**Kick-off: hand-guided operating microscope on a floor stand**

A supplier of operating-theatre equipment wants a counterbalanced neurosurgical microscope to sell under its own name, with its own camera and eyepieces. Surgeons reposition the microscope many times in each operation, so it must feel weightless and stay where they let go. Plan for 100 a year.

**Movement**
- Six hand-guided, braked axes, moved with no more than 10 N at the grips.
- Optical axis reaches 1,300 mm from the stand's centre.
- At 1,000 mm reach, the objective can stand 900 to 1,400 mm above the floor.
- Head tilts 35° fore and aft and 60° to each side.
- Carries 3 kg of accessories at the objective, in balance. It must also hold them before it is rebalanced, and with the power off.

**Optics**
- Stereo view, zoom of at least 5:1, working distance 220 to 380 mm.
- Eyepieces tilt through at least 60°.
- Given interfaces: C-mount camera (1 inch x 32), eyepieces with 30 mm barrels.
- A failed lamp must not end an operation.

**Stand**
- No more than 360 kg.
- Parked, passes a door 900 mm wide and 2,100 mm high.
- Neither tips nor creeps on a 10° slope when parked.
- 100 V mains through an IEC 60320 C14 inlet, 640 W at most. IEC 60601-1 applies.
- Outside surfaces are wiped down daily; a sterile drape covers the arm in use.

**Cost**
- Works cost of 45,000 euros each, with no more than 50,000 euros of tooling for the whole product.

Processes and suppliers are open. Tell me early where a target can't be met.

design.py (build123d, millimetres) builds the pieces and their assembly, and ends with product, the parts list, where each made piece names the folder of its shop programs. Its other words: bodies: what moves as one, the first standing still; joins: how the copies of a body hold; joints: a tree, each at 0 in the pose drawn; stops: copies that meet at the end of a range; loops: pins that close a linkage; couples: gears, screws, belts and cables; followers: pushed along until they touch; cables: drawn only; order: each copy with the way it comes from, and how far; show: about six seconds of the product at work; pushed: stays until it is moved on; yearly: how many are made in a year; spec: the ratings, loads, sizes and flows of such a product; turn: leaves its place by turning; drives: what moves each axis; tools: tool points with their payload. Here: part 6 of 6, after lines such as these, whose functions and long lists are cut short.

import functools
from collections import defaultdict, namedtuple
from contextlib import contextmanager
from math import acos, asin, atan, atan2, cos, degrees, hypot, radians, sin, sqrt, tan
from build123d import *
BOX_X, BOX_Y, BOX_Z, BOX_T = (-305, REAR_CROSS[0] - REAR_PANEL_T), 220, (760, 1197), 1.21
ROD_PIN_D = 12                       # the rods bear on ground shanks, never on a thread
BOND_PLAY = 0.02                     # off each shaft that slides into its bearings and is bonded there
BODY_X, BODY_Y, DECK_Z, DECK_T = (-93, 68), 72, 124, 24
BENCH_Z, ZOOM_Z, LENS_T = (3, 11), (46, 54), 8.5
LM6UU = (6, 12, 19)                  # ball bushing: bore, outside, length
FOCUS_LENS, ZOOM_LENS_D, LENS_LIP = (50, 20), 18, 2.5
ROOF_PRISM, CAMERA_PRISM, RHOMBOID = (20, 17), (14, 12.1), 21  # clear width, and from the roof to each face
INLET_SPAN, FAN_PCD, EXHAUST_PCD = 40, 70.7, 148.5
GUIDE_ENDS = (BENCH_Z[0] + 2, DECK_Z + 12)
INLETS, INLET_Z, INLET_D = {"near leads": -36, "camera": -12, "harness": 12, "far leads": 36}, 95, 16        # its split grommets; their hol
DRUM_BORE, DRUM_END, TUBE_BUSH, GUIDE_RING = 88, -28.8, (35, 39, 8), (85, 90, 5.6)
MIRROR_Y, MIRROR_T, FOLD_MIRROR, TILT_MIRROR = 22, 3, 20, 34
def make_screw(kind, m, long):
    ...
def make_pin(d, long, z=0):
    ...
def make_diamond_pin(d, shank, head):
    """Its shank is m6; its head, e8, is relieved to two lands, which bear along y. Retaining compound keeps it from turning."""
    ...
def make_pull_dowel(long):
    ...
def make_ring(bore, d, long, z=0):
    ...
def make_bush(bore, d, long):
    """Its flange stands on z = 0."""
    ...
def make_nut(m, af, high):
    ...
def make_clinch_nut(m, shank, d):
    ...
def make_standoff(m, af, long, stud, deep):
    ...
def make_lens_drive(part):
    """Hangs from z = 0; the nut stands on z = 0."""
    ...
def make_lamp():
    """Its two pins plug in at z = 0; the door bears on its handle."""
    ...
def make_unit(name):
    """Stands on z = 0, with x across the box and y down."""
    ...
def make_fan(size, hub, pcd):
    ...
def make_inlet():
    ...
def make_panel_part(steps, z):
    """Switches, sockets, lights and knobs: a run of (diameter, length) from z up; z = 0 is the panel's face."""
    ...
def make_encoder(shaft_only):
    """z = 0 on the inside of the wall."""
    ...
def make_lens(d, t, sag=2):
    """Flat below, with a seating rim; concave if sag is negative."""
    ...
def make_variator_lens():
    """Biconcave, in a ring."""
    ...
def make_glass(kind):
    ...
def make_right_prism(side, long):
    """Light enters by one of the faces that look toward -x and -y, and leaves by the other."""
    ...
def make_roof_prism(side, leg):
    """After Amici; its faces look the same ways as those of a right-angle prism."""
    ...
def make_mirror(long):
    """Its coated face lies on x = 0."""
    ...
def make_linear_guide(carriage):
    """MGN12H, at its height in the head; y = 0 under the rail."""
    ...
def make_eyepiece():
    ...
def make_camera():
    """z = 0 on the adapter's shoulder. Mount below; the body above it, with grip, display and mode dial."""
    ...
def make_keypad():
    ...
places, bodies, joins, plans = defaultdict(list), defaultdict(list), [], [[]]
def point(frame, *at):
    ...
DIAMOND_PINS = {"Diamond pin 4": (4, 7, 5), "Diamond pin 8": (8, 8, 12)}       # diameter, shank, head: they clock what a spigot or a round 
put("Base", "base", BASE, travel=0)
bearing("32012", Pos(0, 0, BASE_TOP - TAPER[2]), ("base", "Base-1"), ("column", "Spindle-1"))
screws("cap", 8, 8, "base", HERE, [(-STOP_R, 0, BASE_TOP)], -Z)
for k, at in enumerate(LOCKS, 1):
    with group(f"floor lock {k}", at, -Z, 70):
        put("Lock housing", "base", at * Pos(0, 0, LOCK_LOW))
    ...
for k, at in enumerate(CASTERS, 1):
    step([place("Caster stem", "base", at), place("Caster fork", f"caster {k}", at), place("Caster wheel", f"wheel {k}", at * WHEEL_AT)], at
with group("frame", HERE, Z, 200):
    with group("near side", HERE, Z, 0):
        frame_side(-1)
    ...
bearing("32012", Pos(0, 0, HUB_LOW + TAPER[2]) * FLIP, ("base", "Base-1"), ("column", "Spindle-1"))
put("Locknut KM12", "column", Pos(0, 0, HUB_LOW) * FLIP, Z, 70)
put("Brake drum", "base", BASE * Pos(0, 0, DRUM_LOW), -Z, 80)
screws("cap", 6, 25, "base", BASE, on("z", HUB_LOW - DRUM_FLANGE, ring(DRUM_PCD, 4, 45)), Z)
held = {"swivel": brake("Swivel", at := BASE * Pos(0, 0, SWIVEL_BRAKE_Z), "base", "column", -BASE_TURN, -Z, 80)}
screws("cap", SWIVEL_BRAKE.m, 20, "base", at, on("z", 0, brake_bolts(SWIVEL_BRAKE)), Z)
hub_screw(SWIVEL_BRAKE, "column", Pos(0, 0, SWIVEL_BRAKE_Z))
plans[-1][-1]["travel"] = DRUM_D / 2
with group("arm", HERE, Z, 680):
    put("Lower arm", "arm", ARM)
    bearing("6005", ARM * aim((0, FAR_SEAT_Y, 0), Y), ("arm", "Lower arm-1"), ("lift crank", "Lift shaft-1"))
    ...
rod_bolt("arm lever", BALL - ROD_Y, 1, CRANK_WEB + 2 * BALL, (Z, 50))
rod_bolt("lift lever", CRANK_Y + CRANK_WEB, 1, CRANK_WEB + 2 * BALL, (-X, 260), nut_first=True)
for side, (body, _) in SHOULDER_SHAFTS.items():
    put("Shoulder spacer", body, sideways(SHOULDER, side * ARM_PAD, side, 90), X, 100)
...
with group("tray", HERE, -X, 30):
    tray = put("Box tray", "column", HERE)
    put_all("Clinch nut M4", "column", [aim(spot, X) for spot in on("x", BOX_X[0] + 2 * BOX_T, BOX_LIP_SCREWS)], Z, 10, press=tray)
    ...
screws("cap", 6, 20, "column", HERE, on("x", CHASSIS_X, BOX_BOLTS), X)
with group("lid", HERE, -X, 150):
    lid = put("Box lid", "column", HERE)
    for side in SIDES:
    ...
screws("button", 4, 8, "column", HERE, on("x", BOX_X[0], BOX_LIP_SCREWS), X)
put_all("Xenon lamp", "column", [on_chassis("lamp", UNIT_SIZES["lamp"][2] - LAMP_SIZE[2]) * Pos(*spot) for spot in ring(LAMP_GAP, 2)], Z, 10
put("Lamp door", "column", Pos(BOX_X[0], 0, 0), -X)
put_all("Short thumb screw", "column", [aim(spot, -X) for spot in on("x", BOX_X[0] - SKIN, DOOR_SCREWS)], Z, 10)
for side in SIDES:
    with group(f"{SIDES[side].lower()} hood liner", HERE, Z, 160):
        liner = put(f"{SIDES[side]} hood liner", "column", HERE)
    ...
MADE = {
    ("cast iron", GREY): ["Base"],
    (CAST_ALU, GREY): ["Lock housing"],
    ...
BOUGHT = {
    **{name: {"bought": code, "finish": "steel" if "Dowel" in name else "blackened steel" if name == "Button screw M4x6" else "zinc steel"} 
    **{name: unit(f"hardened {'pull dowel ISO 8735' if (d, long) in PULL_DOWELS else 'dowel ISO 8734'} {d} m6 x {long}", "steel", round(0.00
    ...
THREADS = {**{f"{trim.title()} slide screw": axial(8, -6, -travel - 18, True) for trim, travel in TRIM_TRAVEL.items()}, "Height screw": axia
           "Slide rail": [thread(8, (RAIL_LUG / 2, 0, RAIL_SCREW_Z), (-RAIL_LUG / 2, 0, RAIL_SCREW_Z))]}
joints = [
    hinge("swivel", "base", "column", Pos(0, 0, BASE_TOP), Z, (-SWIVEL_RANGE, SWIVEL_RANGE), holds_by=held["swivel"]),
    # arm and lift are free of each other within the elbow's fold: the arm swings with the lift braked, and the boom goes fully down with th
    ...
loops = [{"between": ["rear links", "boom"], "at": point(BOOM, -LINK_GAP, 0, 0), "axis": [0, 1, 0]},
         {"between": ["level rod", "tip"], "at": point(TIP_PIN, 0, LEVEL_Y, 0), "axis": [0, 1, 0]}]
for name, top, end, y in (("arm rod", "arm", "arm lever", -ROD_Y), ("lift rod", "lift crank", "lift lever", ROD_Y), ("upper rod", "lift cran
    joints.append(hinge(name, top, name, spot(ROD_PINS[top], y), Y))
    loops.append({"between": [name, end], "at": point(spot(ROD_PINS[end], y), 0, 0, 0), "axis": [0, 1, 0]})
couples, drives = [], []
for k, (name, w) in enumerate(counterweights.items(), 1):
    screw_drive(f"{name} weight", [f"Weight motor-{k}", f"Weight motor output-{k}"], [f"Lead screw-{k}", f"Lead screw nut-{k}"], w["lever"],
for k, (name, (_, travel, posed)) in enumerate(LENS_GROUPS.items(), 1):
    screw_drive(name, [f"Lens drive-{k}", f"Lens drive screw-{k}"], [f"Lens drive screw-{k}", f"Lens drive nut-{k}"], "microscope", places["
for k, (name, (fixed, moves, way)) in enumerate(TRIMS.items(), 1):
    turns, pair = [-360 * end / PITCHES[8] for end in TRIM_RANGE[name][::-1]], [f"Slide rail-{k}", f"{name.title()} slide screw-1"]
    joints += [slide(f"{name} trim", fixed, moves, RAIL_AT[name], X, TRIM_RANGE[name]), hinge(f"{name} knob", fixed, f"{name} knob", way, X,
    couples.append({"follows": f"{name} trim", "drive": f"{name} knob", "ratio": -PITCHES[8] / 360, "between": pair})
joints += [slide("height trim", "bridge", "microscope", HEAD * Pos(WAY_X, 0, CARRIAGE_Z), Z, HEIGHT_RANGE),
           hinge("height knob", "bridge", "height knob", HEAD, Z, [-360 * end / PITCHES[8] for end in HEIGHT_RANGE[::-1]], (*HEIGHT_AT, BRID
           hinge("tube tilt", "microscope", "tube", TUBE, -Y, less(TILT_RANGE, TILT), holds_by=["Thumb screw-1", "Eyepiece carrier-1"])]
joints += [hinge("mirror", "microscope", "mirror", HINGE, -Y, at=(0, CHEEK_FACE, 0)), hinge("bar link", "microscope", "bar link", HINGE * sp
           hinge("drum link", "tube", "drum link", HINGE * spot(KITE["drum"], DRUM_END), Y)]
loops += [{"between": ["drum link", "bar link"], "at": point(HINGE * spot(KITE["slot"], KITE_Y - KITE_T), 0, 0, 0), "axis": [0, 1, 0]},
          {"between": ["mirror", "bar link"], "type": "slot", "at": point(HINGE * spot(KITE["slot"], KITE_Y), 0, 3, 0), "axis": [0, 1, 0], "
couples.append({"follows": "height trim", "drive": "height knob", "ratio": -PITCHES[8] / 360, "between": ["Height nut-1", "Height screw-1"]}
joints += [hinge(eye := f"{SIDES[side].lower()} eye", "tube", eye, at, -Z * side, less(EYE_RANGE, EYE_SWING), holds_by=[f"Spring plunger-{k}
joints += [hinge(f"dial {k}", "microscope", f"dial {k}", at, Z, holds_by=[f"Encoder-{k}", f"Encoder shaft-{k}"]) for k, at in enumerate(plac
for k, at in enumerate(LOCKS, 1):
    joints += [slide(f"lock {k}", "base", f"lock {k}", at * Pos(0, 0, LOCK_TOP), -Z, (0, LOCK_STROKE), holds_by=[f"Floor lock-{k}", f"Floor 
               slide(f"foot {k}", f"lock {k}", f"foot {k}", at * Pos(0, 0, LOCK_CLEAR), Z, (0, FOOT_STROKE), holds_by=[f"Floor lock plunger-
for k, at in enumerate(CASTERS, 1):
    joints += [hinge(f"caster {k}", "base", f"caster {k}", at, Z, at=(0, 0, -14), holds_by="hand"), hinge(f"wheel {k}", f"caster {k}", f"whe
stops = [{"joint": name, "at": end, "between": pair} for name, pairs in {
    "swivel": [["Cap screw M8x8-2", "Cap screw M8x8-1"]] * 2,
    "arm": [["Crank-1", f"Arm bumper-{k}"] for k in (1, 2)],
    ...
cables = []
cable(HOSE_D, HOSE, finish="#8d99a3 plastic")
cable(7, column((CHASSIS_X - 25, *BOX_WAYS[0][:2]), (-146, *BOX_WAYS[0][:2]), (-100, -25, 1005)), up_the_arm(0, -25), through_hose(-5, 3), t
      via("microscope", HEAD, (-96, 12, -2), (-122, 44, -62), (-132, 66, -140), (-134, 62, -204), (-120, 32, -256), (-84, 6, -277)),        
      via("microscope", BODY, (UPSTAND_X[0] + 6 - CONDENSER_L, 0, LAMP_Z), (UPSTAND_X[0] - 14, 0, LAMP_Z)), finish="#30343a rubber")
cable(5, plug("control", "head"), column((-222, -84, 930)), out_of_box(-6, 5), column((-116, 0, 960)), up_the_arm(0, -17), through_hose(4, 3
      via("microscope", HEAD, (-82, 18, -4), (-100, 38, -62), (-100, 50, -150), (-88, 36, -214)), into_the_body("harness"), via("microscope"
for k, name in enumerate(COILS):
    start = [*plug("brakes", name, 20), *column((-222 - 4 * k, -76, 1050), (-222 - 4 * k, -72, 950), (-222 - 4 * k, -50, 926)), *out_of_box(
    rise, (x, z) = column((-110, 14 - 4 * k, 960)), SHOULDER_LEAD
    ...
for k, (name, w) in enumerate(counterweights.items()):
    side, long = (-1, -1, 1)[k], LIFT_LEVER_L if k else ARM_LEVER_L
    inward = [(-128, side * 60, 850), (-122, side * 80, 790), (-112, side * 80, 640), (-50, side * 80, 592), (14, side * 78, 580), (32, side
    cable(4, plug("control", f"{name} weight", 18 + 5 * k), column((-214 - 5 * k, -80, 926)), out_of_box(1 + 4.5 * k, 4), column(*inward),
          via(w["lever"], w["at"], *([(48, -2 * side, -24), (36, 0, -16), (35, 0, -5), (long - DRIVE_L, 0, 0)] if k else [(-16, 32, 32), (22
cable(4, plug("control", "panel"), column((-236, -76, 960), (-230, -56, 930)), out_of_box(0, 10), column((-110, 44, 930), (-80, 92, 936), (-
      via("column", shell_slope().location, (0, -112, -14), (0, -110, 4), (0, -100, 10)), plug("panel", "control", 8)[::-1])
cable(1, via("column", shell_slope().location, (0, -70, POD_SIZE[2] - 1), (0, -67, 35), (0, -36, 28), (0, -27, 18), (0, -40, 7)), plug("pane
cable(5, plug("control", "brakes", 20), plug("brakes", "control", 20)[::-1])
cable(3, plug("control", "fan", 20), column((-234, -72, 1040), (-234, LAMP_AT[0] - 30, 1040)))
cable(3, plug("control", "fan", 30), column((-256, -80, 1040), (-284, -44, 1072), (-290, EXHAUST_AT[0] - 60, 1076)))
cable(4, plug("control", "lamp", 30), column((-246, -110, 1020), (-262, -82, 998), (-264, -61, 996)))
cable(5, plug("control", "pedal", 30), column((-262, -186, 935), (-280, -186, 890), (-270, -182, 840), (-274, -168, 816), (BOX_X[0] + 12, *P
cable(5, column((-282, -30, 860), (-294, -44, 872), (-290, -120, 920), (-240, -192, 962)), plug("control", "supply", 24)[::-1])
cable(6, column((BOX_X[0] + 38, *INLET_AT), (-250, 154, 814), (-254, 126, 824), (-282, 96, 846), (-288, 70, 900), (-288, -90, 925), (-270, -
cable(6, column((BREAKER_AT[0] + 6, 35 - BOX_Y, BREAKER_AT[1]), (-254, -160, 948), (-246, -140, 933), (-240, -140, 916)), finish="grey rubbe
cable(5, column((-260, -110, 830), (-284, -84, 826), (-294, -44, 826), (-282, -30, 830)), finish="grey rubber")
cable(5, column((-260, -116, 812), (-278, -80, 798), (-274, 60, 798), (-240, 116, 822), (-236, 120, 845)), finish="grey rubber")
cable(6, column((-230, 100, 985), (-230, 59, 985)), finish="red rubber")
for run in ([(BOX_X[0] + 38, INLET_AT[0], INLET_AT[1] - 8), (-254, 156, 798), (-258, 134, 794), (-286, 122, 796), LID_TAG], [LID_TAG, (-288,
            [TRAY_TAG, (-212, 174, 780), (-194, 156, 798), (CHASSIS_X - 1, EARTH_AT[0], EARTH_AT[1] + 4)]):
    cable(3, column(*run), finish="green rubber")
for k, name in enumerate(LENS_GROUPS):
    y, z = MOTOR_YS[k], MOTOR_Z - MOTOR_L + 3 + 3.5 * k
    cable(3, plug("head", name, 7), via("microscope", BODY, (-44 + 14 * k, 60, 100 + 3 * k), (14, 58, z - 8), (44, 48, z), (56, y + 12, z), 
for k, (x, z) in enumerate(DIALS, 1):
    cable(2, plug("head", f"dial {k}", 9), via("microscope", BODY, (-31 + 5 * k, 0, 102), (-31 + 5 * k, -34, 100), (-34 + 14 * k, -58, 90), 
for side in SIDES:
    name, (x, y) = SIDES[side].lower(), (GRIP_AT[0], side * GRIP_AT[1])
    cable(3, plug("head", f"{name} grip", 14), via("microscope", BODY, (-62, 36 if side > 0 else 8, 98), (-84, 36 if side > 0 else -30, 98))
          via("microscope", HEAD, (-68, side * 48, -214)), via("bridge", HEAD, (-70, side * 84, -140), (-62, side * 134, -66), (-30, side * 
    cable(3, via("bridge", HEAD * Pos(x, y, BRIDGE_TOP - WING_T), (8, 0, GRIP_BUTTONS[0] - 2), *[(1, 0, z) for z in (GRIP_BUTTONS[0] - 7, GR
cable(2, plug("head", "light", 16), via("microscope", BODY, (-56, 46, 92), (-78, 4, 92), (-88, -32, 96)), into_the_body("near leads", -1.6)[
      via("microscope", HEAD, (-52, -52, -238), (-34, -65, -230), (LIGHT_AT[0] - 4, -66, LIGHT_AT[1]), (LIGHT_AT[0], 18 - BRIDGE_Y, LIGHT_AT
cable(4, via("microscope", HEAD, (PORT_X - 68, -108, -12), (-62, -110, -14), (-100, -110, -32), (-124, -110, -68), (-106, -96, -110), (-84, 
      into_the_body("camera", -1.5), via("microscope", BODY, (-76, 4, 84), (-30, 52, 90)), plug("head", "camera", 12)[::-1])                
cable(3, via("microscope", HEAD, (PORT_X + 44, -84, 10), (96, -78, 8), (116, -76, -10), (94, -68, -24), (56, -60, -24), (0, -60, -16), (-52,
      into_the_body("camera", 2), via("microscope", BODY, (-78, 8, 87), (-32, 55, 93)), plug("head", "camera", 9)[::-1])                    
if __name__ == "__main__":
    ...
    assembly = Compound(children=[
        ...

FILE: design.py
        *[at * make_ring(*TUBE_BUSH) for at in places["Tube bush"]],  # Tube bush
        *[at * make_ring(*GUIDE_RING) for at in places["Guide ring"]],  # Guide ring
        *[at * make_mirror(FOLD_MIRROR) for at in places["Fixed mirror"]],  # Fixed mirror
        *[at * make_mirror(TILT_MIRROR) for at in places["Tilting mirror"]],  # Tilting mirror
        *[at * make_panel_part(((5, 20), (9, 4), (16, 7)), -20) for at in places["Thumb screw"]],  # Thumb screw
        *[at * make_glass("rhomboid") for at in places["Rhomboid prism"]],  # Rhomboid prism
        *[at * make_eyepiece() for at in places["Eyepiece"]],  # Eyepiece
        *[at * make_panel_part(((2.5, 1.5), (4, 8)), 0) for at in places["Spring plunger"]],  # Spring plunger
        *[at * make_lens_drive("case") for at in places["Lens drive"]],  # Lens drive
        *[at * make_lens_drive("screw") for at in places["Lens drive screw"]],  # Lens drive screw
        *[at * make_lens_drive("nut") for at in places["Lens drive nut"]],  # Lens drive nut
        *[at * make_standoff(3, 5, 6, 6, 5) for at in places["Standoff M3x6"]],  # Standoff M3x6
        *[at * make_standoff(5, 8, DECK_Z - ZOOM_Z[1], 8, 12) for at in places["Lens post"]],  # Lens post
        *[at * make_pin(LM6UU[0], GUIDE_ENDS[1] - GUIDE_ENDS[0]) for at in places["Lens guide"]],  # Lens guide
        *[at * make_ring(LM6UU[0] - 0.04, 9, 2) for at in places["Stop collar"]],  # Stop collar
        *[at * make_ring(LM6UU[0] + 0.04, *LM6UU[1:]) for at in places["Lens bush"]],  # Lens bush
        *[at * make_lens(ZOOM_LENS_D, 6) for at in places["Zoom lens"]],  # Zoom lens
        *[at * make_variator_lens() for at in places["Variator lens"]],  # Variator lens
        *[at * make_right_prism(14, 14) for at in places["Light prism"]],  # Light prism
        *[at * make_lens(16, 6) for at in places["Condenser lens"]],  # Condenser lens
        *[at * make_lens(*FOCUS_LENS, 6) for at in places["Focus lens"]],  # Focus lens
        *[at * make_ring(5.3, 10, ZOOM_Z[0] - BENCH_Z[1]) for at in places["Bench spacer"]],  # Bench spacer
        *[at * make_roof_prism(*CAMERA_PRISM) for at in places["Camera roof prism"]],  # Camera roof prism
        *[at * make_glass("field") for at in places["Field lens"]],  # Field lens
        *[at * make_right_prism(14, 14) for at in places["Folding prism"]],  # Folding prism
        *[at * make_lens(16, 6) for at in places["Camera lens"]],  # Camera lens
        *[at * make_panel_part(((9.9, 18), (16, 1.5), (12, 1.5)), -18) for at in places["Ready light"]],  # Ready light
        *[at * make_linear_guide(False) for at in places["Linear rail"]],  # Linear rail
        *[at * make_bush(9, INLET_D, 3) for at in places["Split grommet"]],  # Split grommet
        *[at * make_panel_part(((5, 12), (9, 4), (16, 7)), -12) for at in places["Short thumb screw"]],  # Short thumb screw
        *[at * make_encoder(False) for at in places["Encoder"]],  # Encoder
        *[at * make_encoder(True) for at in places["Encoder shaft"]],  # Encoder shaft
        *[at * make_nut(7, 10, 2) for at in places["Encoder nut"]],  # Encoder nut
        *[at * make_lens(54, 12, -8) for at in places["Objective lens"]],  # Objective lens
        *[at * make_camera() for at in places["Camera"]],  # Camera
        *[at * make_clinch_nut(5, 6.4, 8.7) for at in places["Clinch nut M5"]],  # Clinch nut M5
        *[at * make_ring(4, 5, 8, -8) for at in places["Insert M4"]],  # Insert M4
        *[at * make_ring(3, 4, 5, -5) for at in places["Insert M3"]],  # Insert M3
        *[at * make_keypad() for at in places["Keypad"]],  # Keypad
        *[at * make_nut(5, 8, 2.7) for at in places["Thin nut M5"]],  # Thin nut M5
        *[at * make_clinch_nut(4, 5.4, 7.9) for at in places["Clinch nut M4"]],  # Clinch nut M4
        *[at * make_unit("transformer") for at in places["Transformer"]],  # Transformer
        *[at * make_unit("supply") for at in places["Power supply"]],  # Power supply
        *[at * make_unit("lamp") for at in places["Xenon lamp module"]],  # Xenon lamp module
        *[at * make_unit("ballast") for at in places["Lamp ballast"]],  # Lamp ballast
        *[at * make_fan(60, 26, FAN_PCD) for at in places["Fan"]],  # Fan
        *[at * make_ring(3, 4.2, 10) for at in places["Clinch standoff M3"]],  # Clinch standoff M3
        *[at * make_pin(4, 10) for at in places["Clinch stud M4"]],  # Clinch stud M4
        *[at * make_ring(4.3, 9, 1) for at in places["Earth tag"]],  # Earth tag
        *[at * make_ring(4.3, 8, 0.5) for at in places["Toothed washer M4"]],  # Toothed washer M4
        *[at * make_nut(4, 7, 3.2) for at in places["Nut M4"]],  # Nut M4
        *[at * make_nut(3, 5.5, 2.4) for at in places["Nut M3"]],  # Nut M3
        *[at * make_panel_part(((24, 34), (12, 7 + BOX_T), (11, 9)), -34 - BOX_T) for at in places["Breaker"]],  # Breaker
        *[at * make_nut(12, 16, 3) for at in places["Breaker nut"]],  # Breaker nut
        *[at * make_inlet() for at in places["Mains inlet"]],  # Mains inlet
        *[at * make_panel_part(((20, 12), (26, 3), (22, 6)), -12) for at in places["Pedal socket"]],  # Pedal socket
        *[at * make_nut(20, 24, 3) for at in places["Socket nut"]],  # Socket nut
        *[at * make_fan(120, 44, EXHAUST_PCD) for at in places["Exhaust fan"]],  # Exhaust fan
        *[at * make_lamp() for at in places["Xenon lamp"]],  # Xenon lamp
        *[at * make_screw("button", 3, 6) for at in places["Button screw M3x6"]],  # Button screw M3x6
        *[at * make_screw("button", 3, 8) for at in places["Button screw M3x8"]],  # Button screw M3x8
        *[at * make_screw("button", 4, 6) for at in places["Button screw M4x6"]],  # Button screw M4x6
        *[at * make_screw("button", 4, 8) for at in places["Button screw M4x8"]],  # Button screw M4x8
        *[at * make_screw("button", 4, 10) for at in places["Button screw M4x10"]],  # Button screw M4x10
        *[at * make_screw("button", 4, 30) for at in places["Button screw M4x30"]],  # Button screw M4x30
        *[at * make_screw("button", 5, 10) for at in places["Button screw M5x10"]],  # Button screw M5x10
        *[at * make_screw("cap", 2.5, 8) for at in places["Cap screw M2.5x8"]],  # Cap screw M2.5x8

        *[at * make_screw("cap", 3, 8) for at in places["Cap screw M3x8"]],  # Cap screw M3x8
        *[at * make_screw("cap", 3, 10) for at in places["Cap screw M3x10"]],  # Cap screw M3x10
        *[at * make_screw("cap", 3, 12) for at in places["Cap screw M3x12"]],  # Cap screw M3x12
        *[at * make_screw("cap", 3, 20) for at in places["Cap screw M3x20"]],  # Cap screw M3x20
        *[at * make_screw("cap", 4, 16) for at in places["Cap screw M4x16"]],  # Cap screw M4x16
        *[at * make_screw("cap", 4, 20) for at in places["Cap screw M4x20"]],  # Cap screw M4x20
        *[at * make_screw("cap", 5, 16) for at in places["Cap screw M5x16"]],  # Cap screw M5x16
        *[at * make_screw("cap", 5, 30) for at in places["Cap screw M5x30"]],  # Cap screw M5x30
        *[at * make_screw("cap", 5, 55) for at in places["Cap screw M5x55"]],  # Cap screw M5x55
        *[at * make_screw("cap", 6, 20) for at in places["Cap screw M6x20"]],  # Cap screw M6x20
        *[at * make_screw("cap", 6, 25) for at in places["Cap screw M6x25"]],  # Cap screw M6x25
        *[at * make_screw("cap", 8, 8) for at in places["Cap screw M8x8"]],  # Cap screw M8x8
        *[at * make_screw("cap", 8, 25) for at in places["Cap screw M8x25"]],  # Cap screw M8x25
        *[at * make_screw("cap", 10, 30) for at in places["Cap screw M10x30"]],  # Cap screw M10x30
        *[at * make_screw("sunk", 3, 10) for at in places["Countersunk screw M3x10"]],  # Countersunk screw M3x10
        *[at * make_screw("sunk", 3, 25) for at in places["Countersunk screw M3x25"]],  # Countersunk screw M3x25
        *[at * make_screw("sunk", 4, 10) for at in places["Countersunk screw M4x10"]],  # Countersunk screw M4x10
        *[at * make_screw("sunk", 4, 12) for at in places["Countersunk screw M4x12"]],  # Countersunk screw M4x12
        *[at * make_screw("sunk", 4, 14) for at in places["Countersunk screw M4x14"]],  # Countersunk screw M4x14
        *[at * make_screw("sunk", 4, 16) for at in places["Countersunk screw M4x16"]],  # Countersunk screw M4x16
        *[at * make_screw("sunk", 4, 20) for at in places["Countersunk screw M4x20"]],  # Countersunk screw M4x20
        *[at * make_screw("sunk", 4, 25) for at in places["Countersunk screw M4x25"]],  # Countersunk screw M4x25
        *[at * make_screw("sunk", 5, 16) for at in places["Countersunk screw M5x16"]],  # Countersunk screw M5x16
        *[at * make_screw("sunk", 5, 20) for at in places["Countersunk screw M5x20"]],  # Countersunk screw M5x20
        *[at * make_screw("sunk", 5, 30) for at in places["Countersunk screw M5x30"]],  # Countersunk screw M5x30
        *[at * make_screw("sunk", 6, 40) for at in places["Countersunk screw M6x40"]],  # Countersunk screw M6x40
        *[at * make_screw("sunk", 6, 45) for at in places["Countersunk screw M6x45"]],  # Countersunk screw M6x45
        *[at * make_screw("sunk", 8, 20) for at in places["Countersunk screw M8x20"]],  # Countersunk screw M8x20
        *[at * make_screw("sunk", 8, 25) for at in places["Countersunk screw M8x25"]],  # Countersunk screw M8x25
        *[at * make_screw("sunk", 8, 30) for at in places["Countersunk screw M8x30"]],  # Countersunk screw M8x30
        *[at * make_screw("sunk", 8, 70) for at in places["Countersunk screw M8x70"]],  # Countersunk screw M8x70
        *[at * make_screw("sunk", 10, 30) for at in places["Countersunk screw M10x30"]],  # Countersunk screw M10x30
        *[at * make_screw("sunk", 10, 150) for at in places["Countersunk screw M10x150"]],  # Countersunk screw M10x150
        *[at * make_diamond_pin(*DIAMOND_PINS["Diamond pin 4"]) for at in places["Diamond pin 4"]],  # Diamond pin 4
        *[at * make_diamond_pin(*DIAMOND_PINS["Diamond pin 8"]) for at in places["Diamond pin 8"]],  # Diamond pin 8
        *[at * make_pin(2, 16) for at in places["Dowel 2x16"]],  # Dowel 2x16
        *[at * make_pin(3, 10) for at in places["Dowel 3x10"]],  # Dowel 3x10
        *[at * make_pin(3, 12) for at in places["Dowel 3x12"]],  # Dowel 3x12
        *[at * make_pin(4, 10) for at in places["Dowel 4x10"]],  # Dowel 4x10
        *[at * make_pin(4, 12) for at in places["Dowel 4x12"]],  # Dowel 4x12
        *[at * make_pin(5, 16) for at in places["Dowel 5x16"]],  # Dowel 5x16
        *[at * make_pin(5, 28) for at in places["Dowel 5x28"]],  # Dowel 5x28
        *[at * make_pin(6, 16) for at in places["Dowel 6x16"]],  # Dowel 6x16
        *[at * make_pin(6, 20) for at in places["Dowel 6x20"]],  # Dowel 6x20
        *[at * make_pin(6, 24) for at in places["Dowel 6x24"]],  # Dowel 6x24
        *[at * make_pull_dowel(32) for at in places["Dowel 6x32"]],  # Dowel 6x32
        *[at * make_pull_dowel(40) for at in places["Dowel 6x40"]],  # Dowel 6x40
        *[at * make_pin(8, 24) for at in places["Dowel 8x24"]],  # Dowel 8x24
        *[at * make_pin(8, 50) for at in places["Dowel 8x50"]],  # Dowel 8x50
        *[at * make_pin(8, 80) for at in places["Dowel 8x80"]],  # Dowel 8x80
        *[at * make_pin(12, 32) for at in places["Dowel 12x32"]],  # Dowel 12x32
        *[at * make_pin(12, 40) for at in places["Dowel 12x40"]],  # Dowel 12x40
        *[at * make_pin(ROD_PIN_D - BOND_PLAY, 60) for at in places["Dowel 12x60"]],  # Dowel 12x60
        *[at * make_pin(12, 120) for at in places["Dowel 12x120"]],  # Dowel 12x120
        *[at * make_screw("set", 3, 4) for at in places["Set screw M3x4"]],  # Set screw M3x4
        *[at * make_screw("set", 3, 8) for at in places["Set screw M3x8"]],  # Set screw M3x8
        *[at * make_screw("set", 4, 4) for at in places["Set screw M4x4"]],  # Set screw M4x4
        *[at * make_screw("set", 4, 6) for at in places["Set screw M4x6"]],  # Set screw M4x6
        *[at * make_screw("set", 4, 10) for at in places["Set screw M4x10"]],  # Set screw M4x10
        *[at * make_screw("set", 6, 8) for at in places["Set screw M6x8"]],  # Set screw M6x8
        *[at * make_screw("set", 6, 12) for at in places["Set screw M6x12"]],  # Set screw M6x12
    ])

product = {
    "name": "Counterbalanced operating microscope on a floor stand",
    "yearly": 100,
    "pieces": {**{name: {"folder": name.lower().replace(" ", "_"), "material": material, "finish": finish, **({"threads": THREADS[name]} if name in THREADS else {})}
                  for (material, finish), names in MADE.items() for name in names}, **BOUGHT},
    "bodies": dict(bodies),
    "joins": joins,
    "joints": joints,
    "loops": loops,
    "couples": couples,
    "stops": stops,
    "followers": [{"joint": "stop ring", "between": ["Stop ring-1", housing_pin], "pushed": True}],
    "drives": drives,
    "tools": [{"on": "Objective cell-1", "at": point(BODY, 0, 0, -12), "payload_kg": 3}],
    "cables": cables,
    "order": plans[0],
    "show": [{"move": {"arm": -45, "lift": 12, "swivel": -25}, "seconds": 1.6},
             {"move": {"arm": -55, "lift": 5, "roll": 25, "pitch": -25, "turn": 50}, "seconds": 1.5},
             {"move": {"focus": 5, "variator": 10, "compensator": -1.6, "tube tilt": 25}, "seconds": 0.7},
             {"move": {"swivel": 20, "roll": -25, "pitch": 15, "turn": -40}, "seconds": 1.5},
             {"move": {"swivel": 0, "arm": 0, "lift": 0, "roll": 0, "pitch": 0, "turn": 0, "tube tilt": 0}, "seconds": 1.5}],
    "spec": {"grams": 320000, "volts": 100, "watts": 640},
}
